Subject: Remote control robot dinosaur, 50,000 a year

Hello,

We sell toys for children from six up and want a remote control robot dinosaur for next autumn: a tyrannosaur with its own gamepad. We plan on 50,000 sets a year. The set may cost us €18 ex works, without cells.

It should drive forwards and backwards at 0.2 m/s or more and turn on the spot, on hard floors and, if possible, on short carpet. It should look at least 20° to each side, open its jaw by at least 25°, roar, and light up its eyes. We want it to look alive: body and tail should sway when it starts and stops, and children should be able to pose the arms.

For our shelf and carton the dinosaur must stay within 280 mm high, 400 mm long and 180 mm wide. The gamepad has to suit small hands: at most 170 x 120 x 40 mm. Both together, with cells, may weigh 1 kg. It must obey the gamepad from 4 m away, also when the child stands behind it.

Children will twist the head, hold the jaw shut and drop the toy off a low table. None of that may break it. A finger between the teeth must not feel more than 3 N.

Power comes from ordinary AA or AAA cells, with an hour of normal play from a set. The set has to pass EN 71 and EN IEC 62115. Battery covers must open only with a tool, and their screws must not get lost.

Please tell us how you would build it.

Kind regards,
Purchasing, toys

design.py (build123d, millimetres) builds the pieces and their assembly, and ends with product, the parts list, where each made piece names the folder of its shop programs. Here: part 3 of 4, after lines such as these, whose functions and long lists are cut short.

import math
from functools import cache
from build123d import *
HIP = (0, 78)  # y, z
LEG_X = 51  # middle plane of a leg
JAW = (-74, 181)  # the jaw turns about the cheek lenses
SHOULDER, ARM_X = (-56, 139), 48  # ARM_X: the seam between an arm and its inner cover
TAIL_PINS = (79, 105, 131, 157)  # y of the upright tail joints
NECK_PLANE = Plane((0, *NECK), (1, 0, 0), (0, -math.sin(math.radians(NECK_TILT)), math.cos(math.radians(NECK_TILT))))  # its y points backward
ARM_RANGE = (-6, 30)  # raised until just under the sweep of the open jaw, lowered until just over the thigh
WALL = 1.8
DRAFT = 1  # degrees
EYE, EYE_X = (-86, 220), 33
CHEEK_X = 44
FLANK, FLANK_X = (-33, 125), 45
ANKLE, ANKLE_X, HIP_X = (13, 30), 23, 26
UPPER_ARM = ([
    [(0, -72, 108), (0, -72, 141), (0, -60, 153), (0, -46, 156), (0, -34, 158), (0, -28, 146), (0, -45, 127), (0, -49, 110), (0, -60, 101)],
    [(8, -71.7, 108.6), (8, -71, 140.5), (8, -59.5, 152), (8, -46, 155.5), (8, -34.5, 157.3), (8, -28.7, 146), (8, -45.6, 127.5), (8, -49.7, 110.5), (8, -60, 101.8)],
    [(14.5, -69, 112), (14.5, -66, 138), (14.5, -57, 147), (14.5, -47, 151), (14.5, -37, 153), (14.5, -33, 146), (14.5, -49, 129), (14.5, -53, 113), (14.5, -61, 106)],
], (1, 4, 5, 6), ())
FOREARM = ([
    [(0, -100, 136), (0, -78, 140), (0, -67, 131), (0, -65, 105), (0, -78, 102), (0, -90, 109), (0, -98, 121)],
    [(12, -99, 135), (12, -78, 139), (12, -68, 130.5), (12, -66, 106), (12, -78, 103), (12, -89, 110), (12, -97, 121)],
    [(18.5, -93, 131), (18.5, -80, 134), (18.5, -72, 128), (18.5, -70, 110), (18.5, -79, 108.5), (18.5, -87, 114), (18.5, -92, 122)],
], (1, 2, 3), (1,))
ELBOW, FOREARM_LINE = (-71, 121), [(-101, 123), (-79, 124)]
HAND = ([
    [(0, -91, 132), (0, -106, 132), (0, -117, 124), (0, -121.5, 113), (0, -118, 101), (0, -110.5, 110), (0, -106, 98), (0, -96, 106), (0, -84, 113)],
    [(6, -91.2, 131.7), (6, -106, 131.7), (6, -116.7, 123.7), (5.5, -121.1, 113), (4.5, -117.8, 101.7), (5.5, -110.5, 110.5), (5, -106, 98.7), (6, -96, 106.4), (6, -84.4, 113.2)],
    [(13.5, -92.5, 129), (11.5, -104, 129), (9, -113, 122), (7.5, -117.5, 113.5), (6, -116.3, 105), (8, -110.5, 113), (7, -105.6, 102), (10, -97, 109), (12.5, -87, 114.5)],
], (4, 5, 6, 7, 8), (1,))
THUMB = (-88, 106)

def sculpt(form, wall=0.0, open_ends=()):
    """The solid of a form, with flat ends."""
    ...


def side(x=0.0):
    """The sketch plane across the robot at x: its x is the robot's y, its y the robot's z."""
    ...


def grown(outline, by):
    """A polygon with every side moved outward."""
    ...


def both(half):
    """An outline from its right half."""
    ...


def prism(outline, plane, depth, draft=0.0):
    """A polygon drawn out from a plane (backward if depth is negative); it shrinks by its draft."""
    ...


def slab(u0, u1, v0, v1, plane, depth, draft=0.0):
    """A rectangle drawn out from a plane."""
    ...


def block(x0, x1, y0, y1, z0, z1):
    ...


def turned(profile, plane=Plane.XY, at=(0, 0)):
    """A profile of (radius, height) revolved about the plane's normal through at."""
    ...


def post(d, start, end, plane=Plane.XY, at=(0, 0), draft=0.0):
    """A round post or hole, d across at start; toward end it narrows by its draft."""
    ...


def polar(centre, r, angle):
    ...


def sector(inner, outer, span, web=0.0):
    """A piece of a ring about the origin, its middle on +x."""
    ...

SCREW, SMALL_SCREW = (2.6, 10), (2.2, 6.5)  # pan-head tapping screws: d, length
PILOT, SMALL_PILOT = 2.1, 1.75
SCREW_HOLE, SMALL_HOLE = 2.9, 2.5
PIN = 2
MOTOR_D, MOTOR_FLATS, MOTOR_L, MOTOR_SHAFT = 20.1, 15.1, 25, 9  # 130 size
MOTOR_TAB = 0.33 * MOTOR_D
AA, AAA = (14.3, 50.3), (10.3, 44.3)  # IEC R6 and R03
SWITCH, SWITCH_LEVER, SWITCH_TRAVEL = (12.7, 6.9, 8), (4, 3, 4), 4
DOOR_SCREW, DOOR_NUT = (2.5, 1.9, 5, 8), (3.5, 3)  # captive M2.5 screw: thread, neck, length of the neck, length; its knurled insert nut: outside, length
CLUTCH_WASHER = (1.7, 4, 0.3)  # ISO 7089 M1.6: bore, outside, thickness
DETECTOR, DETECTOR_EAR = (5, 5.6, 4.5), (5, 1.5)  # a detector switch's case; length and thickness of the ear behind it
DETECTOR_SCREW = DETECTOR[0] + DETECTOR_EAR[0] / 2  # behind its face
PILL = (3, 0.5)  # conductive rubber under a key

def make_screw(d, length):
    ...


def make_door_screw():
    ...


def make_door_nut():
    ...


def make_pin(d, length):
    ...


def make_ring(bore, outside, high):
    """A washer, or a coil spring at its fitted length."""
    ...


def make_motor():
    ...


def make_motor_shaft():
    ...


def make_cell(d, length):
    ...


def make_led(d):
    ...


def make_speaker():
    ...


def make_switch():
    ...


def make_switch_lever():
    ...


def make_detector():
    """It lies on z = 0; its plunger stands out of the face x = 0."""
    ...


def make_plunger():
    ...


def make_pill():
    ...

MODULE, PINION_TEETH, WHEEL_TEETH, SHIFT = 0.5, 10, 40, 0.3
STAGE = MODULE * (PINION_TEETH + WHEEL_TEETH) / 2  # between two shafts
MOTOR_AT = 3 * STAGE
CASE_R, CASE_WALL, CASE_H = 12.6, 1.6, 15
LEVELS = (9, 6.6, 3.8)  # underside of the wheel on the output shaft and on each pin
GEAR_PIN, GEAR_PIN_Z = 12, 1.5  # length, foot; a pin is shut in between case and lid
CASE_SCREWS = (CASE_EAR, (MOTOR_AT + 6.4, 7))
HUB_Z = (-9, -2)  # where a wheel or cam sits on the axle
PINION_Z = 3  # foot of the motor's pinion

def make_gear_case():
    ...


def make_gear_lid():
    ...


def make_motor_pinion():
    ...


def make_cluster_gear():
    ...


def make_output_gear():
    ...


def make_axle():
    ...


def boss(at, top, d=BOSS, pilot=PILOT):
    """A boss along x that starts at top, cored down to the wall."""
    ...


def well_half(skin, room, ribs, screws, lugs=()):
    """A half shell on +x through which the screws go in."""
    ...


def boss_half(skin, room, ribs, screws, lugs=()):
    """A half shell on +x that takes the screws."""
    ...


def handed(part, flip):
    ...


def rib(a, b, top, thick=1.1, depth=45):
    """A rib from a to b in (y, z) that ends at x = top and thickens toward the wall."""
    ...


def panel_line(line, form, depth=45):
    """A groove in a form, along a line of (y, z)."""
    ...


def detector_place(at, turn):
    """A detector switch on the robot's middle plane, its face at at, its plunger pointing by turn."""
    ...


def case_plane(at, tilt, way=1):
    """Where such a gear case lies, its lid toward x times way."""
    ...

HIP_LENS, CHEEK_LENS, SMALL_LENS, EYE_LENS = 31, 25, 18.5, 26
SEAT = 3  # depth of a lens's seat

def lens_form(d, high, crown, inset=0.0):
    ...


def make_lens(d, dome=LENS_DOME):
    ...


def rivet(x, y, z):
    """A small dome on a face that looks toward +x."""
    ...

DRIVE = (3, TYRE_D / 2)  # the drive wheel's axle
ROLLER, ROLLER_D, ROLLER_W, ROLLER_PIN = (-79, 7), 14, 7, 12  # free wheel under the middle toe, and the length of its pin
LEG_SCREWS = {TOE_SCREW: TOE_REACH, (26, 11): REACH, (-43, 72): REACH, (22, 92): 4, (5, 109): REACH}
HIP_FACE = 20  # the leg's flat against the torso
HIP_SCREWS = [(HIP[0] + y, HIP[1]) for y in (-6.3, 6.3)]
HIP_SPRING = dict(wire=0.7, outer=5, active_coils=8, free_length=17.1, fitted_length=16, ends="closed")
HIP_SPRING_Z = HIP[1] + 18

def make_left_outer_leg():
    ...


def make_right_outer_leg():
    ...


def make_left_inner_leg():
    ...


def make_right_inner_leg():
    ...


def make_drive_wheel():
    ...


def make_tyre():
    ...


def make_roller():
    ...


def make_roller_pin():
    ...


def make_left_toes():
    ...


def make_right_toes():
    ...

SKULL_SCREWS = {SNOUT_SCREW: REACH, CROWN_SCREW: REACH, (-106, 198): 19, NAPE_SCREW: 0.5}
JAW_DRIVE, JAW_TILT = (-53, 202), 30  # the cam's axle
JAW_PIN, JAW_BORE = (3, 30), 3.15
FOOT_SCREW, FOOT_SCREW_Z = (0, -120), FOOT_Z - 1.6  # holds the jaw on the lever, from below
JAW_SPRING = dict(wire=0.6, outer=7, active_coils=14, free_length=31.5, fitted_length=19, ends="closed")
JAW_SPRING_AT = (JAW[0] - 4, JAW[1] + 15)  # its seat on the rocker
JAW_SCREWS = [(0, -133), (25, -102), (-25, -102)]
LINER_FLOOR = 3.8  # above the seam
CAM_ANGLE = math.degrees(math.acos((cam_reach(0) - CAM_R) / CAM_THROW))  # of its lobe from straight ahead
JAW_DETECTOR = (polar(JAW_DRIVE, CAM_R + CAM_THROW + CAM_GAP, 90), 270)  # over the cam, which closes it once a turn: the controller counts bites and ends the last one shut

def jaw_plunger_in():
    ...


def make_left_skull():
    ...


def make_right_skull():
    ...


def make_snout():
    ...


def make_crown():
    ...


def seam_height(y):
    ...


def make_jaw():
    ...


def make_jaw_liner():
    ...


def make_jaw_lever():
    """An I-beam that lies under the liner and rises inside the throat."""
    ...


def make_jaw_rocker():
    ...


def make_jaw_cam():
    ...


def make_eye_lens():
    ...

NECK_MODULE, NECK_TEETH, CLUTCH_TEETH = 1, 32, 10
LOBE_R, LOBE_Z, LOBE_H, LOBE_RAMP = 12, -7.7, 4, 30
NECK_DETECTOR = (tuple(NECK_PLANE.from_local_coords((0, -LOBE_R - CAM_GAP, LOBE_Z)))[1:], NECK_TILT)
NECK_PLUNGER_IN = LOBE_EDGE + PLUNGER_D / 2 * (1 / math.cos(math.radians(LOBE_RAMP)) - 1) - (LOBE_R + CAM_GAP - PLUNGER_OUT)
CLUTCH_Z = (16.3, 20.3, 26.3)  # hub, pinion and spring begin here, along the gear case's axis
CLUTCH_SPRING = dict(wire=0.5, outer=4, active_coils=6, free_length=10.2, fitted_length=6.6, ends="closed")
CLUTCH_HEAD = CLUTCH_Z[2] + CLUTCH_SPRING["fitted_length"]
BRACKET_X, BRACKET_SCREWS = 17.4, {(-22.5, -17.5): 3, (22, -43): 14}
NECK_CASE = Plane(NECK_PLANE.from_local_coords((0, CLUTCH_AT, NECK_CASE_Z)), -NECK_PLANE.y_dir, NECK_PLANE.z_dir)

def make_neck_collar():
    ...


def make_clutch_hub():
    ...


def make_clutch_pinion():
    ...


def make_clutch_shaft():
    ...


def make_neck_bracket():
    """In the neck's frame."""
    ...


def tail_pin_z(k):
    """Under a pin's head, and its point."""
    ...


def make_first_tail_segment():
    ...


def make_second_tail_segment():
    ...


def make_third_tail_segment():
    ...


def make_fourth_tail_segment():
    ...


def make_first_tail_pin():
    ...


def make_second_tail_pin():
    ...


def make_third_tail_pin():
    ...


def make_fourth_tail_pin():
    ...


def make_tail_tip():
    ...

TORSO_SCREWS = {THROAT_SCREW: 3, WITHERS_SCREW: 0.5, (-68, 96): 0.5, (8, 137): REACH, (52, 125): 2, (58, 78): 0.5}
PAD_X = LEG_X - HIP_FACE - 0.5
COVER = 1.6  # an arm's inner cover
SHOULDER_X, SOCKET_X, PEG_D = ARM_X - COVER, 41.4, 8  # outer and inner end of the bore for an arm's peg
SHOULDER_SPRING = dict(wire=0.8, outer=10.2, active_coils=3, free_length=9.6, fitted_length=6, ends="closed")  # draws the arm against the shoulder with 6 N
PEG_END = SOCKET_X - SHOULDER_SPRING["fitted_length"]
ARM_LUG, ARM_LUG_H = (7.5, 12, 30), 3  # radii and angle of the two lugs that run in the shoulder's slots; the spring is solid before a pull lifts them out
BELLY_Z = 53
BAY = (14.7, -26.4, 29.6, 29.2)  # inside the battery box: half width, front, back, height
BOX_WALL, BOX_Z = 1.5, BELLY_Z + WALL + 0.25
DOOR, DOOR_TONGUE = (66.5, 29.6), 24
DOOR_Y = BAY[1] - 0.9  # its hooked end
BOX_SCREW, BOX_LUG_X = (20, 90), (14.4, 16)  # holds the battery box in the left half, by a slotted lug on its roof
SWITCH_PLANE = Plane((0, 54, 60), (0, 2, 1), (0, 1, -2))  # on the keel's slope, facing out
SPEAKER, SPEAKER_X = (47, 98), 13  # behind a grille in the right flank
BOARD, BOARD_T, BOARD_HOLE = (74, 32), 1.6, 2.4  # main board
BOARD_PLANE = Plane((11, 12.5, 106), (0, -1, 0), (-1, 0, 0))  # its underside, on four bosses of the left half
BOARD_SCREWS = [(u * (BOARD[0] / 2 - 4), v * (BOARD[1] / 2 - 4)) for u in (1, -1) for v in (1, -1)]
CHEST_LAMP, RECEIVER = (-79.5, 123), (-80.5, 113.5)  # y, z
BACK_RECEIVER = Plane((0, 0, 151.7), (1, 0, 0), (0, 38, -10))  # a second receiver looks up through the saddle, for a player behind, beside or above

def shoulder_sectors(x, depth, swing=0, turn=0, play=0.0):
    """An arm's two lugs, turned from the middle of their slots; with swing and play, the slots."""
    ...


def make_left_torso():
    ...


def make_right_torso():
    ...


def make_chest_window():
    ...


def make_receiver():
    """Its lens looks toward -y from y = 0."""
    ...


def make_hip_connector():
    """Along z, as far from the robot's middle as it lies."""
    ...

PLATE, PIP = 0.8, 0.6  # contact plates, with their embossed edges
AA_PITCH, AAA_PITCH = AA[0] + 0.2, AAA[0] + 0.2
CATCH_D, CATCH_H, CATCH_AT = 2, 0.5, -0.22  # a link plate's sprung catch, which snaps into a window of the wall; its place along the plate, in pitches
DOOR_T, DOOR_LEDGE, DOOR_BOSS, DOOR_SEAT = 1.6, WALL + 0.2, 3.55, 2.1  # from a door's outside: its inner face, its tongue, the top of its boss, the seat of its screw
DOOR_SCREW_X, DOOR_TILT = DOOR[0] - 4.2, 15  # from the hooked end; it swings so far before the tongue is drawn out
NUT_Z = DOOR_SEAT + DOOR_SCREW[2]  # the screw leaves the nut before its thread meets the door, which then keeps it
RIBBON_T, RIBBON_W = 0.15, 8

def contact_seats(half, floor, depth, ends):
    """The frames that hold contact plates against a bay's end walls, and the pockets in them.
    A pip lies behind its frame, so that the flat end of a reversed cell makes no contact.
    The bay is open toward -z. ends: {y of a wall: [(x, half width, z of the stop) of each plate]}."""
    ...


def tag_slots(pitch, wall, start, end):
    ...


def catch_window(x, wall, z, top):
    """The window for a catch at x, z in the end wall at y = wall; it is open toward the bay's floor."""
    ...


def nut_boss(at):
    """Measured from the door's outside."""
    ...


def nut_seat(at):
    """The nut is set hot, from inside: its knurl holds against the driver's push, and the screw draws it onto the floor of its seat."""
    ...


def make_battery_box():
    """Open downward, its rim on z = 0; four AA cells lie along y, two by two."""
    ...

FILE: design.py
def make_door(width, tongue, ribs=0):
    """Its outside on z = 0, the tongue at x = 0; ribs: how high it is stiffened along both sides."""
    screw = (DOOR_SCREW_X, 0)
    with BuildPart() as door:
        add(block(0, DOOR[0], -width / 2, width / 2, 0, DOOR_T))
        fillet(door.edges().filter_by(Axis.Z), 1)
        add(prism([(-2.5, DOOR_LEDGE), (0, DOOR_LEDGE), (0, DOOR_T), (2.7, DOOR_T), (0.6, DOOR_LEDGE + DOOR_T), (-2.5, DOOR_LEDGE + DOOR_T)], Plane.XZ.offset(-tongue / 2), tongue))
        if ribs:
            add([slab(4, DOOR[0] - 13, *sorted(way * (width / 2 - y) for y in (0.4, 1.7)), Plane.XY.offset(DOOR_T), ribs - DOOR_T, DRAFT) for way in (1, -1)])
        add(post(7.6, 1, DOOR_BOSS, at=screw, draft=DRAFT))
        add([post(2 * DOOR_SCREW[0] + 0.4, 0, DOOR_SEAT, at=screw, draft=DRAFT), post(DOOR_SCREW[1] + 0.2, 0, 4, at=screw)], mode=Mode.SUBTRACT)  # the thread is driven through once
    return door.part


def make_battery_door():
    return make_door(DOOR[1], DOOR_TONGUE, 5)


def make_pull_ribbon():
    """Glued outside the box's right wall, it passes under the rim, over both inner cells and back under the outer ones."""
    half, _, _, high = BAY
    x, r, t, lean = AA_PITCH / 2, AA[0] / 2 + RIBBON_T / 2 + 0.02, RIBBON_T / 2, math.tan(math.radians(0.6))
    low, up = (high - AA_PITCH) / 2, (high + AA_PITCH) / 2
    outside = lambda z: (-half - BOX_WALL - (high + BOX_WALL - z) * lean - t, z)
    corners = [outside(14), outside(0.25), (-half - 0.1, 0.25), (-x - r, up)]
    with BuildPart() as ribbon:
        with BuildSketch(Plane.XZ):
            with BuildLine() as way:
                Polyline(*corners)
                RadiusArc(corners[-1], (-x, up + r), r)
                Line((-x, up + r), (x, up + r))
                RadiusArc((x, up + r), (x + r, up), r)
                Line((x + r, up), (x + r, low))
                RadiusArc((x + r, low), (x, low - r), r)
                Line((x, low - r), (-x, low - r))
            add(Face(way.wire().offset_2d(t)))
        extrude(amount=RIBBON_W / 2, both=True)
    return ribbon.part


def make_contact(cell, room, plus, minus, tag=0):
    """A plate on z = 0 with a pip for a cell's plus, a conical spring for its minus, or both along x; tag: length of the solder tag."""
    d, length = cell
    pitch, half = d + 0.2, 0.4 * d
    places = (-pitch / 2, pitch / 2) if plus and minus else (0, 0)
    with BuildPart() as contact:
        add(block(places[0] - half, places[1] + half, -half, half, 0, PLATE))
        if plus:
            add(post(3.4, PLATE, PLATE + PIP, at=(places[0], 0), draft=20))
        if minus:
            top = room - length - PLATE - PIP + 0.3  # drawn a little into the cell that it presses
            add(turned([(0.27 * d, PLATE), (0.27 * d - 0.6, PLATE), (0.15 * d - 0.6, top), (0.15 * d, top)], at=(places[1], 0)))
        if plus and minus:
            at = CATCH_AT * pitch
            add(post(CATCH_D, 0, -CATCH_H, at=(at, 0), draft=40))
            add(block(at - 1.5, at + 4.6, -1.5, 1.5, 0, PLATE) - block(at - 1.2, at + 5, -1.2, 1.2, 0, PLATE), mode=Mode.SUBTRACT)  # the catch stands on a tongue
        if tag:
            add(block(half, half + tag, -1.25, 1.25, 0.2, 0.6))
            add(prism([(half + tag - back, way * wide) for way in (1, -1) for back, wide in ((2.7, 1.9), (0.6, 1.25))[::way]], Plane.XY.offset(0.2), 0.4))  # barbs catch behind the bay's floor
    return contact.part


# ---------------------------------------------------------------- arms; x is measured from the seam with the inner cover
ARM_WALL = 1.6
ARM_SCREWS, HAND_SCREW = [(-40, 148), (-80, 114)], (-105, 122)
ARM_BOSS_X = 2  # the cover's wells end here


@cache
def arm_body(inset=0.0):
    with BuildPart() as arm:
        add([sculpt(UPPER_ARM, inset), sculpt(FOREARM, inset)])
        if not inset:
            add(panel_line(FOREARM_LINE, FOREARM), mode=Mode.SUBTRACT)
        add(turned([(0, 10), (8.6 - inset, 10), (8 - inset, 18 - inset / 2), (5.5 - inset / 2, 20 - inset), (0, 20.6 - inset)], side(), ELBOW))
    return arm.part


@cache
def hand_body(inset=0.0):
    with BuildPart() as hand:
        add(sculpt(HAND, inset))
        add(turned([(0, 0), (5.2 - inset, 0), (5 - inset, 5.5 - inset / 2), (3.2 - inset / 2, 8 - inset), (0, 8.6 - inset)], side(), THUMB))
    return hand.part


@cache
def arm():
    with BuildPart() as shell:
        add(arm_body())
        add(arm_body(ARM_WALL).cut(*(boss(at, ARM_BOSS_X, 4.4, SMALL_PILOT) for at in ARM_SCREWS)), mode=Mode.SUBTRACT)
        add(hand_body(-0.15), mode=Mode.SUBTRACT)
    return shell.part


@cache
def hand():
    with BuildPart() as claw:
        add(hand_body())
        add(hand_body(1.4).cut(boss(HAND_SCREW, ARM_BOSS_X, 4.4, SMALL_PILOT)), mode=Mode.SUBTRACT)
    return claw.part


def cover_wells(grow=0.0):
    return [post(4.6 + 2 * grow, ARM_BOSS_X - 1.4 + 1.2 * grow, -COVER - 0.01 * (not grow), side(), at, -DRAFT) for at in (*ARM_SCREWS, HAND_SCREW)]


@cache
def arm_cover():
    seam = (arm_body() + hand_body()).faces().filter_by(Plane.YZ).sort_by(Axis.X)[0]
    end = PEG_END - ARM_X
    tips = [Vector(at) + (Vector(SHOULDER) - Vector(at)).normalized() * 2.9 for at in ARM_SCREWS] + [polar(SHOULDER, 11, turn) for turn in (130, 310)]
    with BuildPart() as cover:
        extrude(seam, COVER, dir=(-1, 0, 0))
        add(cover_wells(1.4 / 1.2))
        add([post(PEG_D, -COVER, end, side(), SHOULDER, 0.6), *shoulder_sectors(-COVER, -ARM_LUG_H, turn=-sum(ARM_RANGE) / 2)])
        add([post(3, 8, 0, side(), SHOULDER, -DRAFT), *(rib(SHOULDER, tip, 7.5, depth=-7.5) for tip in tips)])  # ribs spread the peg's load
        add([*cover_wells(), post(PILOT + 0.1, end, -COVER, side(), SHOULDER, 0.6)] + [post(SMALL_HOLE, -3, 3, side(), at) for at in (*ARM_SCREWS, HAND_SCREW)], mode=Mode.SUBTRACT)
    return cover.part


def make_left_arm():
    return handed(arm(), False)


def make_right_arm():
    return handed(arm(), True)


def make_left_hand():
    return handed(hand(), False)


def make_right_hand():
    return handed(hand(), True)


def make_left_arm_cover():
    return handed(arm_cover(), False)


def make_right_arm_cover():
    return handed(arm_cover(), True)


# ---------------------------------------------------------------- gamepad; x is toward the player from the seam, outlines are (y, z) of its right half
PAD_WING = [(26, 31), (33, 38.5), (52, 30.5), (64, 22.5), (67, -1), (74.5, -46), (60, -47.5), (54, -32.5)]
PAD_FACE = [(20, 20.5), (38, 25.5), (56, 18.5), (63, 0), (59.5, -36.5), (43, -36.5), (38, -34.5)]
WING_X, FACE_X, BACK_WING_X, BACK_X = 11, 15, 8, 16
GRIP, GRIP_SPLAY = (51, -35), 12
GRIP_PROFILE = [(0, -9), (11.5, -9), (12.4, -3), (14.6, 0.5), (14.6, 5.5), (13, 6.3), (13, 9.4), (16, 10.6), (16, 16), (13.2, 17), (13, 21.9), (8, 23.1), (0, 23.1)]
TIP_D, TIP_AT, TIP_L = 20.8, 19, 15.5
KEY_WHEEL, KEY_RADII, KEY_WEB = 37.8, (6.6, 18.8), 2.3  # middle of a round pad; its centre key, its rim; between two keys
BAR_KEY, BAR_KEYS, BAR_Z = (13.6, 6.4), (19.6, 35.4), -26.2
OVAL_KEY, OVAL_AT, OVAL_TILT = (13.5, 7), (49.5, -25.5), 10
DOME, DOME_D, POWER_DOME = (0, 2.4), 18, (3.8, 3)
ARC_RADII, ARC_SPAN, ARC_DROP = (11, 14), 114, 18  # the two lenses round the dome
KEY_X, KEY_FLANGE, KEY_H, KEY_TRAVEL = FACE_X - WALL - 1, 0.8, 4.4, 0.8
PAD_TABS = [[(11, 19), (12, 16), (5.5, 12.2)], [(2.8, -8), (4.3, -18.5)], [(9.6, -21), (9.6, -31)]]  # raised: above and below the dome, and the name plate
PAD_GUARD = [(28.8, 31), (33.4, 36.1), (51, 28.6), (62, 21.3), (64.8, -1), (59, -1), (50, 19), (31, 23)]  # raised plate on each shoulder
PAD_CHEEK, PAD_BRIDGE = [(13.8, 19.5), (21, 19.5), (21, 28.6), (13.8, 28.6)], [(10, 18), (19.5, 18), (27, 16.5), (22.5, 12.8), (8, 14.2)]  # beside the window; from the dome to each round pad
PAD_RIVET = (58.5, 21.3)
PAD_WINDOW = [(9, 31.5), (13, 28.5), (13, 23.5), (9.5, 21)]
PAD_SCREWS = {(way * y, z): 0.5 for way in (1, -1) for y, z in ((48, 25), (53.7, -47.7))}
PAD_BOARD = [(24, 15.5), (32, 19), (44, 19), (57, 5), (57, -19), (55.5, -30.5)]
PAD_BOARD_PLANE = Plane((7.6, 0, 0), (0, -1, 0), (-1, 0, 0))  # its underside carries the key contacts
PAD_BOARD_SCREWS = [(way * y, z) for way in (1, -1) for y, z in ((17.8, 11), (21, -17), (53.5, -15.5))]
PAD_BAY = (10.7, -25, 25, 12.5)  # half width, ends, depth; two AAA cells lie side by side
PAD_DOOR_W, PAD_TONGUE = 22.4, 12
PAD_BAY_PLANE = Plane((-BACK_X, -1, -8), (0, 0, 1), (1, 0, 0))  # on the back, looking in
PAD_DOOR_Y = PAD_BAY[1] - 7
PAD_DOOR_SCREW = (0, PAD_DOOR_Y + DOOR_SCREW_X)
PAD_CELL_Z = PAD_BAY[3] - AAA[0] / 2 - 0.1
PAD_SUPPLY, PAD_LED = [(12, -3), (12, -13)], (0, 12.5)  # on the board: plus and minus, the infrared LED's leads
MAT_T, MAT_DOME = 1, 7.4


def tiers(half, steps, smooth=()):
    """The form of an outline that draws in by steps of (x, inset)."""
    outline = both(half)
    corners = [j for j in range(len(outline)) if j not in smooth and len(outline) - 1 - j not in smooth]
    return [[(x, p.X, p.Y) for p in grown(outline, -by)] for x, by in steps], corners, range(len(steps))


def grip_plane(way):
    return Plane((0, way * GRIP[0], GRIP[1]), (1, 0, 0), (0, way * math.sin(math.radians(GRIP_SPLAY)), -math.cos(math.radians(GRIP_SPLAY))))


@cache
def pad_body(wing, face, inset=0.0):
    """A half of the gamepad, solid, on +x."""
    profile = [(max(p.X, 0) * (r > 0), p.Y) for p, (r, _) in zip(grown(GRIP_PROFILE, -inset * 0.8), GRIP_PROFILE)]
    with BuildPart() as pad:
        add(sculpt(tiers(PAD_WING, ((0, 0), (wing - 2, 0.5), (wing, 2))), inset))
        add(sculpt(tiers(PAD_FACE, ((0, 0), (face - 1.5, 0.6), (face, 2)), (1, 2)), inset))
        add([turned(profile, grip_plane(way)) & block(0, 30, -90, 90, -90, 0) for way in (1, -1)])
    return pad.part


def pad_ribs():
    """Behind each tip's flange."""
    return [turned([(9.6, TIP_AT - 1.35), (12, TIP_AT - 1.6), (12, TIP_AT), (9.6, TIP_AT - 0.25)], grip_plane(way)) for way in (1, -1)]


def pad_notches():
    return [post(TIP_D + 0.2, TIP_AT, 24, grip_plane(way)) for way in (1, -1)]


def serrations(high):
    return [prism([(way * (y - 1), z + 2), (way * (y + 0.9), z - 1.5), (way * (y - 0.5), z - 2)], side(), high, 1.5) for way in (1, -1) for y, z in ((68.2 + 0.8 * k, -8 - 4.8 * k) for k in range(6))]


def round_key(d):
    return Face(Wire.make_circle(d / 2))


def bar_key():
    with BuildSketch() as shape:
        Rectangle(*BAR_KEY)
        fillet(shape.vertices().group_by(Axis.X)[-1], BAR_KEY[1] / 2 - 0.1)
        fillet(shape.vertices().group_by(Axis.X)[0], 0.7)
    return shape.face()


def oval_key():
    with BuildSketch() as shape:
        SlotOverall(*OVAL_KEY)
    return shape.face()


def swollen(shape, by):
    return Face(shape.outer_wire().offset_2d(by))


def on_face(at, turn=0.0, x=KEY_X):
    return Location(side(x)) * Location((*at, 0), turn)


SECTOR_AT = (KEY_RADII[0] + KEY_WEB + KEY_RADII[1]) / 2
KEYS = {  # name: outline, where its stem lies along x, and (y, z), turn of each copy
    "Sector key": (lambda: sector(KEY_RADII[0] + KEY_WEB, KEY_RADII[1], 90, KEY_WEB), SECTOR_AT, [((way * KEY_WHEEL, 0), turn) for way in (-1, 1) for turn in range(0, 360, 90)]),
    "Centre key": (lambda: round_key(2 * KEY_RADII[0]), 0, [((way * KEY_WHEEL, 0), 0) for way in (-1, 1)]),
    "Bar key": (bar_key, 0, [((way * y, BAR_Z), 90 - 90 * way * out) for way in (-1, 1) for y, out in zip(BAR_KEYS, (-1, 1))]),
    "Oval key": (oval_key, 0, [((way * OVAL_AT[0], OVAL_AT[1]), 90 + way * OVAL_TILT) for way in (-1, 1)]),
    "Power key": (lambda: round_key(DOME_D), 0, [(DOME, 0)])}
KEY_STEMS = [polar(at, stem, turn) for _, stem, places in KEYS.values() for at, turn in places]
ARC_TURNS = (-ARC_DROP, 180 + ARC_DROP)


def key_holes():
    """The openings of the face: keys and arc lenses."""
    holes = [on_face(at, turn) * Solid.extrude(swollen(shape(), 0.2), (0, 0, 4)) for shape, _, places in KEYS.values() for at, turn in places]
    return holes + [on_face(DOME, turn) * Solid.extrude(swollen(sector(*ARC_RADII, ARC_SPAN), 0.05), (0, 0, 4)) for turn in ARC_TURNS]


def pad_window_way():
    return prism(grown(both(PAD_WINDOW), 0.1), side(WING_X + 0.2), -WING_X - 1, -0.6)

def make_gamepad_front():
    bosses = [boss(at, PAD_BOARD_PLANE.origin.X, 4.4, SMALL_PILOT) for at in PAD_BOARD_SCREWS]
    plates = [prism([(way * y, z) for y, z in outline], side(x - 0.4), high + 0.4, 10) for way in (1, -1) for outline, x, high in ((PAD_GUARD, WING_X, 1), (PAD_CHEEK, WING_X, 1.2), (PAD_BRIDGE, FACE_X, 0.4))]
    with BuildPart() as front:
        add(boss_half(pad_body(WING_X, FACE_X) + plates, pad_body(WING_X, FACE_X, WALL), pad_ribs() + bosses, PAD_SCREWS))
        add([post(2 * KEY_RADII[1] + 4.4, FACE_X - 0.5, FACE_X + 0.5, side(), (way * KEY_WHEEL, 0), 30) for way in (1, -1)])
        add([prism(both(half), side(FACE_X - 0.4), 1.2, 20) for half in PAD_TABS])
        add([rivet(WING_X + 1, way * PAD_RIVET[0], PAD_RIVET[1]) for way in (1, -1)] + serrations(WING_X - 3))
        add([*key_holes(), pad_window_way(), *pad_notches()], mode=Mode.SUBTRACT)
    return front.part


def pad_bay(grow=0.0):
    """The recess for cells and door, in the bay's own frame; grown, the walls round it."""
    half, start, end, depth = PAD_BAY
    return [slab(-half - grow, half + grow, start - grow, end + grow, Plane.XY.offset(depth + grow), -depth - grow, -0.6),
            slab(-PAD_DOOR_W / 2 - 0.2 - grow, PAD_DOOR_W / 2 + 0.2 + grow, PAD_DOOR_Y - 0.2 - grow, PAD_DOOR_Y + DOOR[0] + 0.2 + grow, Plane.XY, DOOR_T + grow),
            post(8.2 + 2 * grow, 0, DOOR_BOSS + grow, at=PAD_DOOR_SCREW, draft=DRAFT)]


def pad_bay_windows():
    """For the door's tongue, and the link plate's catch."""
    half, reach = PAD_TONGUE / 2 + 0.3, PAD_DOOR_Y + 5.4
    return [block(-half, half, PAD_DOOR_Y - 2.9, reach, WALL + 0.05, 6), block(-half, half, PAD_DOOR_Y - 0.2, reach, DOOR_T, 6), catch_window(CATCH_AT * AAA_PITCH, PAD_BAY[1], PAD_CELL_Z, PAD_BAY[3] + 2)]


def make_gamepad_back():
    half, start, end, depth = PAD_BAY
    plate = 0.4 * AAA[0]
    frames, pockets = contact_seats(half, depth, 9, {start: [(0, AAA_PITCH / 2 + plate, PAD_CELL_Z + plate)], end: [(way * AAA_PITCH / 2, plate, PAD_CELL_Z + plate) for way in (1, -1)]})
    with BuildPart() as back:
        add(well_half(pad_body(BACK_WING_X, BACK_X), pad_body(BACK_WING_X, BACK_X, WALL), pad_ribs(), PAD_SCREWS))
        add(serrations(BACK_WING_X - 3))
        add(pad_notches(), mode=Mode.SUBTRACT)
        mirror(about=Plane.YZ, mode=Mode.REPLACE)
        add([PAD_BAY_PLANE * wall for wall in (*pad_bay(1.4), nut_boss(PAD_DOOR_SCREW))])
        add([PAD_BAY_PLANE * room for room in pad_bay()], mode=Mode.SUBTRACT)
        add([PAD_BAY_PLANE * frame for frame in frames])
        add([PAD_BAY_PLANE * opening for opening in (*pockets, *pad_bay_windows(), *nut_seat(PAD_DOOR_SCREW), *tag_slots(AAA_PITCH, end, depth - 2, depth + 3))], mode=Mode.SUBTRACT)
    return back.part


def make_gamepad_door():
    return make_door(PAD_DOOR_W, PAD_TONGUE)


def make_key(name):
    shape, stem, _ = KEYS[name]
    with BuildPart() as key:
        loft([Pos(0, 0, z) * swollen(shape(), -inset) for z, inset in ((0, 0.01), (KEY_H - 0.45, 0.08), (KEY_H, 0.5))], ruled=True)
        extrude(swollen(shape(), KEY_FLANGE), 1, dir=(0, 0, 1))
        extrude(swollen(shape(), -1.1), 3, dir=(0, 0, 1), mode=Mode.SUBTRACT)
        add(post(2.4, 0, 3, at=(stem, 0)))
    return key.part


def make_power_key():
    with BuildPart() as key:
        add(lens_form(DOME_D, *POWER_DOME))
        add(post(DOME_D + 2 * KEY_FLANGE, 0, 1))
        add(lens_form(DOME_D, *POWER_DOME, 1.3), mode=Mode.SUBTRACT)
        add(post(2.6, 6, 0, draft=DRAFT))
    return key.part


def make_arc_lens():
    with BuildPart() as lens:
        extrude(sector(*ARC_RADII, ARC_SPAN), 1.2 + WALL, dir=(0, 0, 1))
        extrude(sector(ARC_RADII[0] + 0.2, ARC_RADII[1] + 1, ARC_SPAN + 8), 1, dir=(0, 0, 1))
    return lens.part


def tip_form(inset=0.0):
    r, neck, top = TIP_D / 2 - inset, 3, TIP_L - inset
    with BuildPart() as tip:
        with BuildSketch(Plane.XZ):
            with BuildLine():
                Polyline((0, top), (0, 0), (r, 0), (r - 0.1, neck))
                Bezier((r - 0.1, neck), (0.85 * r, top - 3), (0.45 * r, top), (0, top))
            make_face()
        revolve(axis=Axis.Z)
    return tip.part


def make_grip_tip():
    ribs = [Rot(0, 0, turn) * slab(6, 11, -0.55, 0.55, Plane.XY.offset(3), TIP_L, -0.6) for turn in range(45, 360, 90)]
    with BuildPart() as tip:
        add([tip_form(), post(TIP_D + 1.8, 0, 1.4)])
        add(tip_form(1.5).cut(*ribs), mode=Mode.SUBTRACT)
    return tip.part


def make_gamepad_window():
    outline, inner = both(PAD_WINDOW), WING_X - WALL
    with BuildPart() as window:
        add([prism(outline, side(WING_X), -WING_X, -0.6), prism(outline, side(WING_X), 3.5, 22)])
        add([slab(y - half, y + half, 23.2, 29.6, side(WING_X + 3), 1.5, 15) for y, half in ((0, 4.5), (-7.4, 1.1), (7.4, 1.1))])
        add(slab(-14.6, 14.6, 21.5, 28.3, side(inner - 0.05), -1.2))  # flange
        add([prism(grown(outline, -1.6), side(WING_X + 2), -WING_X - 3, -0.6), slab(-20, 20, 15, 28.4, side(inner - 1.25), -inner, -0.6)], mode=Mode.SUBTRACT)
    return window.part


def make_key_mat():
    """Under each key a cone that folds, and in it a stem that is moulded onto a conductive pill."""
    r, high = MAT_DOME / 2, KEY_X - PAD_BOARD_PLANE.origin.X
    with BuildPart() as mat:
        add(prism(both(PAD_BOARD), Plane.XY, MAT_T))
        add([turned([(0, MAT_T), (r, MAT_T), (2.2, 3.2), (2, high), (0, high)], at=at) for at in KEY_STEMS])
        add([turned([(0, 0), (r - 0.4, 0), (r - 0.7, MAT_T), (1.7, 2.8), (PILL[0] / 2, KEY_TRAVEL + PILL[1]), (0, KEY_TRAVEL + PILL[1])], at=at) for at in KEY_STEMS], mode=Mode.SUBTRACT)
        add([post(4.8, 0, MAT_T, at=at) for at in (*PAD_BOARD_SCREWS, *((-u, v) for u, v in (*PAD_SUPPLY, PAD_LED)))], mode=Mode.SUBTRACT)  # for bosses and solder joints
    return mat.part


# ---------------------------------------------------------------- boards
PLUGS = {  # on the main board: middle, pins, pitch; JST PH, and for the supply the larger XH, which bears 3 A and fits no other socket
    "jaw motor": ((25.5, 11.5), 2, 2), "jaw switch": ((18.3, 11.5), 2, 2), "left eye": ((11.1, 11.5), 2, 2), "right eye": ((3.9, 11.5), 2, 2), "chest lamp": ((-3.3, 11.5), 2, 2),
    "receiver": ((-11.5, 11.5), 3, 2), "upper receiver": ((-20.7, 11.5), 3, 2),
    "neck motor": ((25.5, -11), 2, 2), "left foot": ((17.5, -11), 2, 2), "right foot": ((10.3, -11), 2, 2), "neck switch": ((1, -11), 2, 2), "speaker": ((-16.5, -11), 2, 2), "supply": ((-25, -11.3), 2, 2.5)}


def make_main_board():
    with BuildPart() as board:
        with BuildSketch():
            Rectangle(*BOARD)
            with Locations(BOARD_SCREWS):
                Circle(BOARD_HOLE / 2, mode=Mode.SUBTRACT)
        extrude(amount=BOARD_T)
    return board.part


def make_gamepad_board():
    with BuildPart() as board:
        add(prism(both(PAD_BOARD), Plane.XY, BOARD_T))
        add([post(BOARD_HOLE, 0, BOARD_T, at=at) for at in PAD_BOARD_SCREWS], mode=Mode.SUBTRACT)
    return board.part


# ---------------------------------------------------------------- where things lie
SIDES = {"left": 1, "right": -1}
X, Y, Z = Vector(1, 0, 0), Vector(0, 1, 0), Vector(0, 0, 1)
GAMEPAD = Location((-108, -240, -GRIP[1] + (TIP_AT + TIP_L) * math.cos(math.radians(GRIP_SPLAY)) + 0.15), -48)
GEARBOXES = {  # by the joint on its output shaft: its place, the body that carries it
    "left wheel": (Pos(LEG_X, 0, 0) * Location(case_plane(DRIVE, 0, -1)), "left leg"),
    "right wheel": (Pos(-LEG_X, 0, 0) * Location(case_plane(DRIVE, 0)), "right leg"),
    "jaw cam": (Location(case_plane(JAW_DRIVE, JAW_TILT, -1)), "head"),
    "clutch": (Location(NECK_CASE), "torso")}
CASES = [place for place, _ in GEARBOXES.values()]
CELL_X, CELL_Z = AA_PITCH / 2, [BOX_Z + BAY[3] / 2 + way * AA_PITCH / 2 for way in (-1, 1)]
TAG = 6  # length of a contact's solder tag
SWITCH_PLACE = Location(SWITCH_PLANE.offset(-WALL - SWITCH[2] - 0.05))
PAD_BAY_PLACE = GAMEPAD * Location(PAD_BAY_PLANE)
EYE_LAMP_X = EYE_X - WALL - 1
WASHER = (3.7, 11, 0.8)
DETECTORS = {  # place, the body that carries it, how far its plunger is pressed, its cam
    "neck switch": (detector_place(*NECK_DETECTOR), "torso", NECK_PLUNGER_IN, "Neck collar-1"),
    "jaw switch": (detector_place(*JAW_DETECTOR), "head", jaw_plunger_in(), "Jaw cam-1")}


def facing(at, normal, along=None):
    return Location(Plane(origin=at, x_dir=along, z_dir=normal))


def spot(place, *at):
    return (place * Pos(*at)).position


def heading(place, *way):
    return spot(place, *way) - place.position


def in_wells(screws, way, middle=0):
    """The places of screws that go into the half shell on the side way."""
    return [facing((middle + way * (WALL - reach), *at), X * way) for at, reach in screws.items()]


# ---------------------------------------------------------------- wiring
POWER_WIRE, SIGNAL_WIRE, BEND = 1, 0.8, 4.5
RECEIVER_LEADS = ("green", "black", "red")


def wire(d, colour, *corners):
    """A lead along straight runs between corners of (body, point), bent round each."""
    points = [Vector(p) for _, p in corners]
    runs = [b - a for a, b in zip(points, points[1:])]
    wants = [0, *(BEND * math.tan(math.radians(a.get_angle(b)) / 2) for a, b in zip(runs, runs[1:])), 0]
    shares = [min(1, run.length / (a + b + 0.02)) for run, a, b in zip(runs, wants, wants[1:])]
    cuts = [want * min(shares[max(k - 1, 0):k + 1]) for k, want in enumerate(wants)]
    through = []
    for k, run in enumerate(runs):
        way = run.normalized()
        ends = [(corners[k][0], points[k] + way * cuts[k]), (corners[k + 1][0], points[k + 1] - way * cuts[k + 1])]
        through += [[body, listed(p), listed(way)] for body, p in ends[:1 + (run.length - cuts[k] - cuts[k + 1] > 1.5 or k == len(runs) - 1)]]
    return {"d": d, "finish": f"{colour} plastic", "through": through}


def listed(vector):
    return [round(v, 4) for v in vector]


def on(body, *points):
    return [(body, Vector(p)) for p in points]


def plug(name, pin, high=0.0):
    """A pin of a plug on the main board, high above the board."""
    (u, v), pins, pitch = PLUGS[name]
    return BOARD_PLANE.from_local_coords((u + pitch * (pin - (pins - 1) / 2), v, BOARD_T + high))


def into(name, pin, high=13):
    return on("torso", plug(name, pin, high), plug(name, pin))


def terminal(case, pin):
    return spot(CASES[case], MOTOR_AT, MOTOR_TAB * (1 - 2 * pin), -MOTOR_L - 2.6)


def through_neck(lane):
    """From the head down the collar, and between the neck's gear case and its bracket."""
    at = lambda x, z: NECK_PLANE.from_local_coords((x, 1.1 * (lane - 3.5), z))
    return on("head", (11, 1.1 * lane - 64.5, 183), at(0, 13)) + on("torso", at(0, -20.2), at(-15.5, -20.2), at(-15.5, -44))


def foot_lead(name, pin):
    way, y, leg = SIDES[name], 1.3 * pin - 0.65, f"{name} leg"
    start = terminal(way < 0, pin)
    rise = [(start.X, start.Y + 3 * (start.Z < DRIVE[1]), start.Z + 4), (start.X, start.Y + 3 * (start.Z < DRIVE[1]) + 0.2, 30)]
    end = plug(f"{name} foot", pin, 13)
    loop = [(-20 + 1.3 * pin, 24, 89), (-20 + 1.3 * pin, 24, 112), (-20 + 1.3 * pin, end.Y, 112), (-20 + 1.3 * pin, end.Y, end.Z)]  # slack, to plug it in with the halves laid side by side
    inside = [*on("torso", *loop), *into(f"{name} foot", pin)[1:]] if way < 0 else [*on("torso", (end.X, end.Y, 87.8)), *into(f"{name} foot", pin)]
    return wire(POWER_WIRE, ("red", "black")[pin], *on(leg, start, *rise, (way * (LEG_X + 10), y - 30, 37), (way * (LEG_X + 10), y, HIP[1])),
                *on("torso", (way * 20, y, HIP[1]), (way * 20, y, 87.8)), *inside)


def eye_lead(name, pin):
    way, y = SIDES[name], EYE[0] + 2 * pin - 1
    start, lane = (way * (EYE_LAMP_X - 3.6), y, EYE[1]), 2 + pin + 2 * (way < 0)
    over = [(start[0], y, 204), (24, y + 20, 196)] if way > 0 else [(start[0], y + 7, 234.5), (15, y + 7, 234.5), (15, y + 28, 224)]
    return wire(SIGNAL_WIRE, ("yellow", "white")[pin], *on("head", start, *over), *through_neck(lane), *into(f"{name} eye", pin, 20))


def jaw_lead(pin):
    start = terminal(2, pin)
    back = [(start.X, -61, start.Z)] if start.Z > EYE[1] else [(start.X, start.Y, 201), (20, -66, 198)]
    return wire(POWER_WIRE, ("red", "black")[pin], *on("head", start, *back), *through_neck(pin), *into("jaw motor", pin, 20))


def detector_lead(name, pin):
    place, body, _, _ = DETECTORS[name]
    start, out = (spot(place, -2.5, 1.4 - 2.8 * pin, DETECTOR[2] + z) for z in (1.6, 5))
    if body == "head":
        way = on("head", (out.X, -41 - 1.2 * pin, 219), (10, -41 - 1.2 * pin, 214), (10, -52 - 1.2 * pin, 193)) + through_neck(6 + pin)
    else:
        way = on("torso", *(NECK_PLANE.from_local_coords((-14.4 - 1.2 * pin, -15.5, z)) for z in (LOBE_Z + 1.4 - 2.8 * pin, -42)), (-14.4 - 1.2 * pin, -25, 100))
    return wire(SIGNAL_WIRE, "blue", *on(body, start, *[out][:body == "head"]), *way, *into(name, pin, 20))


def chest_lead(name, pin, start, colour):
    low = 104 + 1.2 * pin + 4 * (name == "chest lamp")
    return wire(SIGNAL_WIRE, colour, *on("torso", start, (-9, start[1] + 3, start[2] - 7 + 3 * (name == "receiver")), (-17, -58, low), (-17, -15, low)), *into(name, pin, 16))


def switch_pin(k):
    return spot(SWITCH_PLACE, 4.7 * k, 0, -2.8)


def pad_lead(pin):
    x, end = (1 - 2 * pin) * AAA_PITCH / 2, GAMEPAD * Location(PAD_BOARD_PLANE)
    start = spot(PAD_BAY_PLACE, x, PAD_BAY[2] - 0.4, PAD_BAY[3] + 3)
    loop = [spot(end, *at, BOARD_T + 6.5) for at in ((48, PAD_SUPPLY[pin][1]), (48, PAD_SUPPLY[pin][1] + 7 - 14 * pin), (20, PAD_SUPPLY[pin][1] + 7 - 14 * pin), PAD_SUPPLY[pin])]  # slack, to solder it with the shells apart
    return wire(POWER_WIRE, ("red", "black")[pin], *on("torso", start, *loop, spot(end, *PAD_SUPPLY[pin], BOARD_T)))


def wiring():
    tags = [(way * CELL_X, BAY[2] - 0.4, CELL_Z[1] + 0.4 * AA[0] + TAG - 0.5) for way in (1, -1)]
    speaker = [(1 - SPEAKER_X + 2.8, SPEAKER[0] - 9, SPEAKER[1] + 4 * pin - 2) for pin in (0, 1)]
    return [
        wire(POWER_WIRE, "red", *on("torso", tags[0], (2, 42, 89), switch_pin(0) + Vector(0, -3, 6), switch_pin(0))),
        wire(POWER_WIRE, "red", *on("torso", switch_pin(1), switch_pin(1) + Vector(0, -4, 8), (-3, 40, 91)), *into("supply", 0, 12)),
        wire(POWER_WIRE, "black", *on("torso", tags[1]), *into("supply", 1, 16.6)),
        *(lead for pin in (0, 1) for lead in (
            *(foot_lead(name, pin) for name in SIDES), *(eye_lead(name, pin) for name in SIDES), jaw_lead(pin), pad_lead(pin),
            wire(POWER_WIRE, ("red", "black")[pin], *on("torso", terminal(3, pin), (terminal(3, pin).X, -36, 93)), *into("neck motor", pin, 14)),
            *(detector_lead(name, pin) for name in DETECTORS),
            wire(SIGNAL_WIRE, "white", *on("torso", speaker[pin], *((-6 + 1.2 * pin, y, z) for y, z in (speaker[pin][1:], (38, 110), (-12, 110), (-12, 101), (plug("speaker", pin).Y, 101)))), *into("speaker", pin, 10)),  # with slack
            chest_lead("chest lamp", pin, (2 * pin - 1, CHEST_LAMP[0] + 3.6, CHEST_LAMP[1]), ("yellow", "white")[pin]))),
        *(chest_lead("receiver", pin, (2 * pin - 2, RECEIVER[0] + 4.8, RECEIVER[1] - 3), colour) for pin, colour in enumerate(RECEIVER_LEADS)),
        *(wire(SIGNAL_WIRE, colour, *on("torso", *(BACK_RECEIVER.from_local_coords((2 * pin - 2, y, -3)) for y in (4.8, 12)), (2 * pin - 8, 0, 128), (2 * pin - 8, 22, 126)), *into("upper receiver", pin, 14)) for pin, colour in enumerate(RECEIVER_LEADS))]


if __name__ == "__main__":
    screw, small_screw = make_screw(*SCREW), make_screw(*SMALL_SCREW)
    gear_case, gear_lid, motor, motor_shaft, motor_pinion = make_gear_case(), make_gear_lid(), make_motor(), make_motor_shaft(), make_motor_pinion()
    cluster_gear, output_gear, axle, short_pin = make_cluster_gear(), make_output_gear(), make_axle(), make_pin(PIN, GEAR_PIN)
    small_lens, led, aa_cell, aaa_cell = make_lens(SMALL_LENS), make_led(3), make_cell(*AA), make_cell(*AAA)
    sector_key, centre_key, bar_key_, oval_key_ = (make_key(name) for name in list(KEYS)[:4])
    aa_room, aaa_room, ways = BAY[2] - BAY[1], PAD_BAY[2] - PAD_BAY[1], SIDES.values()
    key_places = {name: [GAMEPAD * on_face(at, turn) for at, turn in places] for name, (_, _, places) in KEYS.items()}
    door_place = facing((0, DOOR_Y, BELLY_Z), Z, Y)
    pad_door_place = PAD_BAY_PLACE * facing((0, PAD_DOOR_Y, 0), Z, Y)
    door_places = [place * Pos(DOOR_SCREW_X, 0, 0) for place in (door_place, pad_door_place)]
    pad_board_place, mat_place = GAMEPAD * Location(PAD_BOARD_PLANE), GAMEPAD * on_face((0, 0), x=PAD_BOARD_PLANE.origin.X)
    receiver, detector, plunger, pill = make_receiver(), make_detector(), make_plunger(), make_pill()

    def coil(spring):
        return make_ring(spring["outer"] - 2 * spring["wire"], spring["outer"], spring["fitted_length"])

    assembly = Compound(children=[
        Location() * make_left_torso(),  # Left torso-1
        Location() * make_right_torso(),  # Right torso-1
        *[place * screw for place in in_wells(TORSO_SCREWS, -1)],  # Torso screw
        Location() * make_chest_window(),  # Chest window-1
        *[facing((way * (FLANK_X - SEAT), *FLANK), X * way) * small_lens for way in ways],  # Flank lens
        facing((0, *CHEST_LAMP), -Y, X) * led,  # Chest LED-1
        *[place * receiver for place in (Pos(0, *RECEIVER), Location(BACK_RECEIVER))],  # Infrared receiver
        facing((-SPEAKER_X, *SPEAKER), -X, -Z) * make_speaker(),  # Speaker-1
        SWITCH_PLACE * make_switch(),  # Switch-1
        SWITCH_PLACE * make_switch_lever(),  # Switch lever-1
        Location(BOARD_PLANE) * make_main_board(),  # Main board-1
        *[Location(BOARD_PLANE) * Pos(*at, BOARD_T) * small_screw for at in BOARD_SCREWS],  # Board screw
        Pos(0, 0, BOX_Z) * make_battery_box(),  # Battery box-1
        facing((BOX_LUG_X[0], *BOX_SCREW), -X) * small_screw,  # Box screw-1
        Pos(0, 0, BOX_Z) * make_pull_ribbon(),  # Pull ribbon-1
        *[place * make_contact(AA, aa_room, True, True) for place in (*(facing((way * CELL_X, BAY[1], sum(CELL_Z) / 2), Y, Z * way) for way in ways), facing((0, BAY[2], CELL_Z[0]), -Y, X))],  # AA link contact
        facing((CELL_X, BAY[2], CELL_Z[1]), -Y, Z) * make_contact(AA, aa_room, True, False, TAG),  # AA plus contact-1
        facing((-CELL_X, BAY[2], CELL_Z[1]), -Y, Z) * make_contact(AA, aa_room, False, True, TAG),  # AA minus contact-1
        *[facing((way * CELL_X, (BAY[1] + BAY[2]) / 2 + way * up * (aa_room / 2 - PLATE - PIP - AA[1]), z), Y * way * up) * aa_cell for up, z in zip((-1, 1), CELL_Z) for way in ways],  # AA cell
        door_place * make_battery_door(),  # Battery door-1
        *[place * facing((0, 0, DOOR_SEAT), -Z) * make_door_screw() for place in door_places],  # Door screw
        *[place * Pos(0, 0, NUT_Z + DOOR_NUT[1]) * make_door_nut() for place in door_places],  # Door nut

        *[place * gear_case for place in CASES],  # Gear case
        *[place * gear_lid for place in CASES],  # Gear lid
        *[place * Pos(*at, CASE_H) * small_screw for place in CASES for at in CASE_SCREWS],  # Case screw
        *[place * Location((MOTOR_AT, 0, 0), 90) * motor for place in CASES],  # Motor
        *[place * Pos(MOTOR_AT, 0, 0) * motor_shaft for place in CASES],  # Motor shaft
        *[place * Pos(MOTOR_AT, 0, PINION_Z) * motor_pinion for place in CASES],  # Motor pinion
        *[place * Pos(k * STAGE, 0, GEAR_PIN_Z) * short_pin for place in CASES for k in (1, 2)],  # Gear pin
        *[place * Pos(k * STAGE, 0, LEVELS[k]) * cluster_gear for place in CASES for k in (1, 2)],  # Cluster gear
        *[place * Pos(0, 0, LEVELS[0]) * output_gear for place in CASES],  # Output gear
        *[place * axle for place in CASES[:3]],  # Axle

        Pos(LEG_X, 0, 0) * make_left_outer_leg(),  # Left outer leg-1
        Pos(LEG_X, 0, 0) * make_left_inner_leg(),  # Left inner leg-1
        Pos(LEG_X, 0, 0) * make_left_toes(),  # Left toes-1
        Pos(-LEG_X, 0, 0) * make_right_outer_leg(),  # Right outer leg-1
        Pos(-LEG_X, 0, 0) * make_right_inner_leg(),  # Right inner leg-1
        Pos(-LEG_X, 0, 0) * make_right_toes(),  # Right toes-1
        *[place * screw for way in ways for place in in_wells(LEG_SCREWS, -way, way * LEG_X)],  # Leg screw
        *[facing((way * (LEG_X + HIP_X - SEAT), *HIP), X * way) * make_lens(HIP_LENS) for way in ways],  # Hip lens
        *[facing((way * (LEG_X + ANKLE_X - SEAT), *ANKLE), X * way) * small_lens for way in ways],  # Ankle lens
        *[place * make_drive_wheel() for place in CASES[:2]],  # Drive wheel
        *[place * Pos(0, 0, HUB_Z[0]) * make_tyre() for place in CASES[:2]],  # Tyre
        *[facing((way * LEG_X, *ROLLER), X) * make_roller() for way in ways],  # Roller
        *[facing((way * (LEG_X - ROLLER_PIN / 2), *ROLLER), X * way) * make_roller_pin() for way in ways],  # Roller pin
        *[facing((0, *HIP), X * way, Y) * make_hip_connector() for way in ways],  # Hip connector
        *[facing((way * (LEG_X - HIP_FACE - WALL), *at), -X * way) * screw for way in ways for at in HIP_SCREWS],  # Hip screw
        *[facing((way * (PAD_X + 0.25), HIP[0] - HIP_SPRING["fitted_length"] / 2, HIP_SPRING_Z), Y) * coil(HIP_SPRING) for way in ways],  # Hip spring

        CASES[3] * make_clutch_shaft(),  # Clutch shaft-1
        CASES[3] * make_clutch_hub(),  # Clutch hub-1
        CASES[3] * make_clutch_pinion(),  # Clutch pinion-1
        CASES[3] * Pos(0, 0, CLUTCH_Z[2]) * coil(CLUTCH_SPRING),  # Clutch spring-1
        CASES[3] * Pos(0, 0, CLUTCH_HEAD) * make_ring(*CLUTCH_WASHER),  # Clutch washer-1
        Location(NECK_PLANE) * make_neck_collar(),  # Neck collar-1
        Location(NECK_PLANE) * make_neck_bracket(),  # Neck bracket-1
        *[Location(NECK_PLANE) * place * screw for place in in_wells(BRACKET_SCREWS, -1)],  # Bracket screw
        *[place * detector for place, _, _, _ in DETECTORS.values()],  # Detector switch
        *[place * Pos(-pressed, 0, 0) * plunger for place, _, pressed, _ in DETECTORS.values()],  # Detector plunger
        *[place * Pos(-DETECTOR_SCREW, 0, DETECTOR_EAR[1]) * small_screw for place, _, _, _ in DETECTORS.values()],  # Detector screw

        Location() * make_left_skull(),  # Left skull-1
        Location() * make_right_skull(),  # Right skull-1
        Location() * make_snout(),  # Snout-1
        Location() * make_crown(),  # Crown-1
        *[place * screw for place in in_wells(SKULL_SCREWS, -1)],  # Skull screw
        *[facing((way * EYE_X, *EYE), X * way) * make_eye_lens() for way in ways],  # Eye lens
        *[facing((way * EYE_LAMP_X, *EYE), X * way, Y) * led for way in ways],  # Eye LED
        *[facing((way * (CHEEK_X - SEAT), *JAW), X * way) * make_lens(CHEEK_LENS) for way in ways],  # Cheek lens
        CASES[2] * Rot(0, 0, CAM_ANGLE - JAW_TILT) * make_jaw_cam(),  # Jaw cam-1
        facing((-JAW_PIN[1] / 2, *JAW), X) * make_pin(*JAW_PIN),  # Jaw pin-1
        facing((0, *JAW_SPRING_AT), -Y) * coil(JAW_SPRING),  # Jaw spring-1
        Location() * make_jaw_rocker(),  # Jaw rocker-1
        Location() * make_jaw_lever(),  # Jaw lever-1
        Location() * make_jaw(),  # Jaw-1
        Location() * make_jaw_liner(),  # Jaw liner-1
        *[place * small_screw for place in (*(Pos(x, y, seam_height(y) + LINER_FLOOR - 2.2) for x, y in JAW_SCREWS), facing((*FOOT_SCREW, FOOT_SCREW_Z), -Z))],  # Jaw screw

        Pos(ARM_X, 0, 0) * make_left_arm(),  # Left arm-1
        Pos(ARM_X, 0, 0) * make_left_hand(),  # Left hand-1
        Pos(ARM_X, 0, 0) * make_left_arm_cover(),  # Left arm cover-1
        Pos(-ARM_X, 0, 0) * make_right_arm(),  # Right arm-1
        Pos(-ARM_X, 0, 0) * make_right_hand(),  # Right hand-1
        Pos(-ARM_X, 0, 0) * make_right_arm_cover(),  # Right arm cover-1
        *[facing((way * (ARM_X + ARM_BOSS_X - 1.4), *at), -X * way) * small_screw for way in ways for at in (*ARM_SCREWS, HAND_SCREW)],  # Arm screw
        *[facing((way * PEG_END, *SHOULDER), X * way) * coil(SHOULDER_SPRING) for way in ways],  # Shoulder spring
        *[facing((way * PEG_END, *SHOULDER), -X * way) * make_ring(*WASHER) for way in ways],  # Shoulder washer
        *[facing((way * (PEG_END - WASHER[2]), *SHOULDER), -X * way) * screw for way in ways],  # Shoulder screw

        Location() * make_first_tail_segment(),  # First tail segment-1
        Location() * make_second_tail_segment(),  # Second tail segment-1
        Location() * make_third_tail_segment(),  # Third tail segment-1
        Location() * make_fourth_tail_segment(),  # Fourth tail segment-1
        Location() * make_tail_tip(),  # Tail tip-1
        Pos(0, TAIL_PINS[0], tail_pin_z(0)[0]) * make_first_tail_pin(),  # First tail pin-1
        Pos(0, TAIL_PINS[1], tail_pin_z(1)[0]) * make_second_tail_pin(),  # Second tail pin-1
        Pos(0, TAIL_PINS[2], tail_pin_z(2)[0]) * make_third_tail_pin(),  # Third tail pin-1
        Pos(0, TAIL_PINS[3], tail_pin_z(3)[0]) * make_fourth_tail_pin(),  # Fourth tail pin-1

        GAMEPAD * make_gamepad_front(),  # Gamepad front-1
        GAMEPAD * make_gamepad_back(),  # Gamepad back-1
        *[GAMEPAD * place * screw for place in in_wells(PAD_SCREWS, -1)],  # Gamepad screw
        GAMEPAD * make_gamepad_window(),  # Gamepad window-1
        *[GAMEPAD * Location(grip_plane(way).offset(TIP_AT)) * make_grip_tip() for way in ways],  # Grip tip
        *[GAMEPAD * on_face(DOME, turn) * make_arc_lens() for turn in ARC_TURNS],  # Arc lens
        *[place * sector_key for place in key_places["Sector key"]],  # Sector key
        *[place * centre_key for place in key_places["Centre key"]],  # Centre key
        *[place * bar_key_ for place in key_places["Bar key"]],  # Bar key
        *[place * oval_key_ for place in key_places["Oval key"]],  # Oval key
        key_places["Power key"][0] * make_power_key(),  # Power key-1
        mat_place * make_key_mat(),  # Key mat-1
        *[mat_place * Pos(*at, KEY_TRAVEL) * pill for at in KEY_STEMS],  # Carbon pill
        pad_board_place * make_gamepad_board(),  # Gamepad board-1
        *[pad_board_place * Pos(*at, BOARD_T) * small_screw for at in PAD_BOARD_SCREWS],  # Gamepad board screw
        PAD_BAY_PLACE * facing((0, PAD_BAY[1], PAD_CELL_Z), Y, X) * make_contact(AAA, aaa_room, True, True),  # AAA link contact-1
        PAD_BAY_PLACE * facing((AAA_PITCH / 2, PAD_BAY[2], PAD_CELL_Z), -Y, Z) * make_contact(AAA, aaa_room, True, False, TAG - 0.7),  # AAA plus contact-1
        PAD_BAY_PLACE * facing((-AAA_PITCH / 2, PAD_BAY[2], PAD_CELL_Z), -Y, Z) * make_contact(AAA, aaa_room, False, True, TAG - 0.7),  # AAA minus contact-1
        *[PAD_BAY_PLACE * facing((way * AAA_PITCH / 2, way * (aaa_room / 2 - PLATE - PIP - AAA[1]), PAD_CELL_Z), Y * way) * aaa_cell for way in ways],  # AAA cell
        pad_door_place * make_gamepad_door(),  # Gamepad door-1
    ])

    IVORY, SILVER, TEAL, WHITE, GREY, BLUE = "#ebeadb plastic", "#b4b3b8 paint", "#1c7485 plastic", "#f5f5f5 plastic", "#96989b plastic", "#1478d2 plastic"
    NATURAL, BLACK = "#f0eee6 plastic", "black plastic"
    MOTOR = "small brushed DC motor 130, 6 V, 12500 rpm, knurled shaft, 100 nF and 0.35 A PTC in its end cap"
    DETECTOR_SWITCH = "detector switch with sprung plunger and screw ear, SPST, 2 mm travel, 0.4 N, 5 V 10 mA"
    SLIDE_SWITCH = "slide switch SPDT, 12.7 x 6.9, 4 mm travel, lever 4, 3 A"
    RATED, PEAK, SPEED = 0.033, 0.135, 780  # at a gear motor's output, with the losses of gears, cells and driver: N m, degrees a second
    NECK_RATIO, STAGE_RATIO = NECK_TEETH / CLUTCH_TEETH, WHEEL_TEETH / PINION_TEETH
    TAIL_BODIES = ["torso", "first tail", "second tail", "third tail", "fourth tail"]

    TAIL_COPIES = ["Left torso-1", "First tail segment-1", "Second tail segment-1", "Third tail segment-1", "Fourth tail segment-1"]
    TAIL_PIN_NAMES = [f"{rank} tail pin" for rank in ("First", "Second", "Third", "Fourth")]
    LIMBS = [(k + 1, name, name.title(), way) for k, (name, way) in enumerate(SIDES.items())]
    BOXES = [(k + 1, name, place, carrier) for k, (name, (place, carrier)) in enumerate(GEARBOXES.items())]
    KEY_COPIES = [(f"{name}-{k + 1}", f"{name.lower()} {k + 1}", place) for name, places in key_places.items() for k, place in enumerate(places)]
    PAD_OUT = heading(GAMEPAD, 1, 0, 0)
    PILLS = [f"Carbon pill-{k + 1}" for k in range(len(KEY_STEMS))]
    HIP_SAG = round(math.degrees((HIP_SPRING["free_length"] - HIP_SPRING["fitted_length"]) / (HIP_SPRING_Z - HIP[1])))  # a leg goes on turned so far, over its slack spring

    def made(material, finish, *names, folder=None, **words):
        return {name: {"folder": folder or name.lower().replace(" ", "_"), "material": material, "finish": finish, **words} for name in names}

    def bought(what, *names, **words):
        return {name: {"bought": what, **words} for name in names}

    def copies(name, count, k=1):
        """The k-th set of count copies."""
        return [f"{name}-{n + 1}" for n in range(count * (k - 1), count * k)]

    def hinge(name, carrier, moves, at, axis, swing=None, **words):
        return {"name": name, "type": "hinge", "on": carrier, "moves": moves, "at": listed(at), "axis": listed(axis), **({"range": list(swing)} if swing else {}), **words}

    def put(names, way=None, travel=40, path=None, turn=None):
        step = {"put": [names] if isinstance(names, str) else names}
        if turn:
            step["turn"] = {"at": listed(turn[0]), "axis": listed(turn[1]), "angle": turn[2]}
        return step | ({"path": [listed(move) for move in path]} if path else {"from": listed(way), "travel": travel} if way else {})

    def group(name, *steps):
        return {"group": name, "steps": list(steps)}

    def gear_motor(k, place):
        """The order in which gear motor k is built."""
        up = heading(place, 0, 0, 1)
        output = group(f"output {k}", put(f"Axle-{k}" if k < 4 else "Clutch shaft-1"), put(f"Output gear-{k}", up, 35))
        if k < 3:
            rest = [group(f"wheel {k}", put(f"Drive wheel-{k}"), put(f"Tyre-{k}", -up, 15)), put(f"@wheel {k}", -up, 30)]
        elif k == 3:
            rest = [put("Jaw cam-1", -up, 15)]
        else:
            rest = [put(f"Clutch {name}-1", up, 25) for name in ("hub", "pinion", "spring", "washer")]
        return group(f"gear motor {k}", put(f"Gear case-{k}"), put(copies("Gear pin", 2, k), up, 20), put([f"Motor-{k}", f"Motor shaft-{k}"], -up, 45), put(f"Motor pinion-{k}", up, 15),
                     put(f"Cluster gear-{2 * k}", up, 15), put(f"Cluster gear-{2 * k - 1}", up, 15), output, put(f"@output {k}", up, 30),
                     put(f"Gear lid-{k}", up, 30), put(copies("Case screw", 2, k), up, 30), *rest)
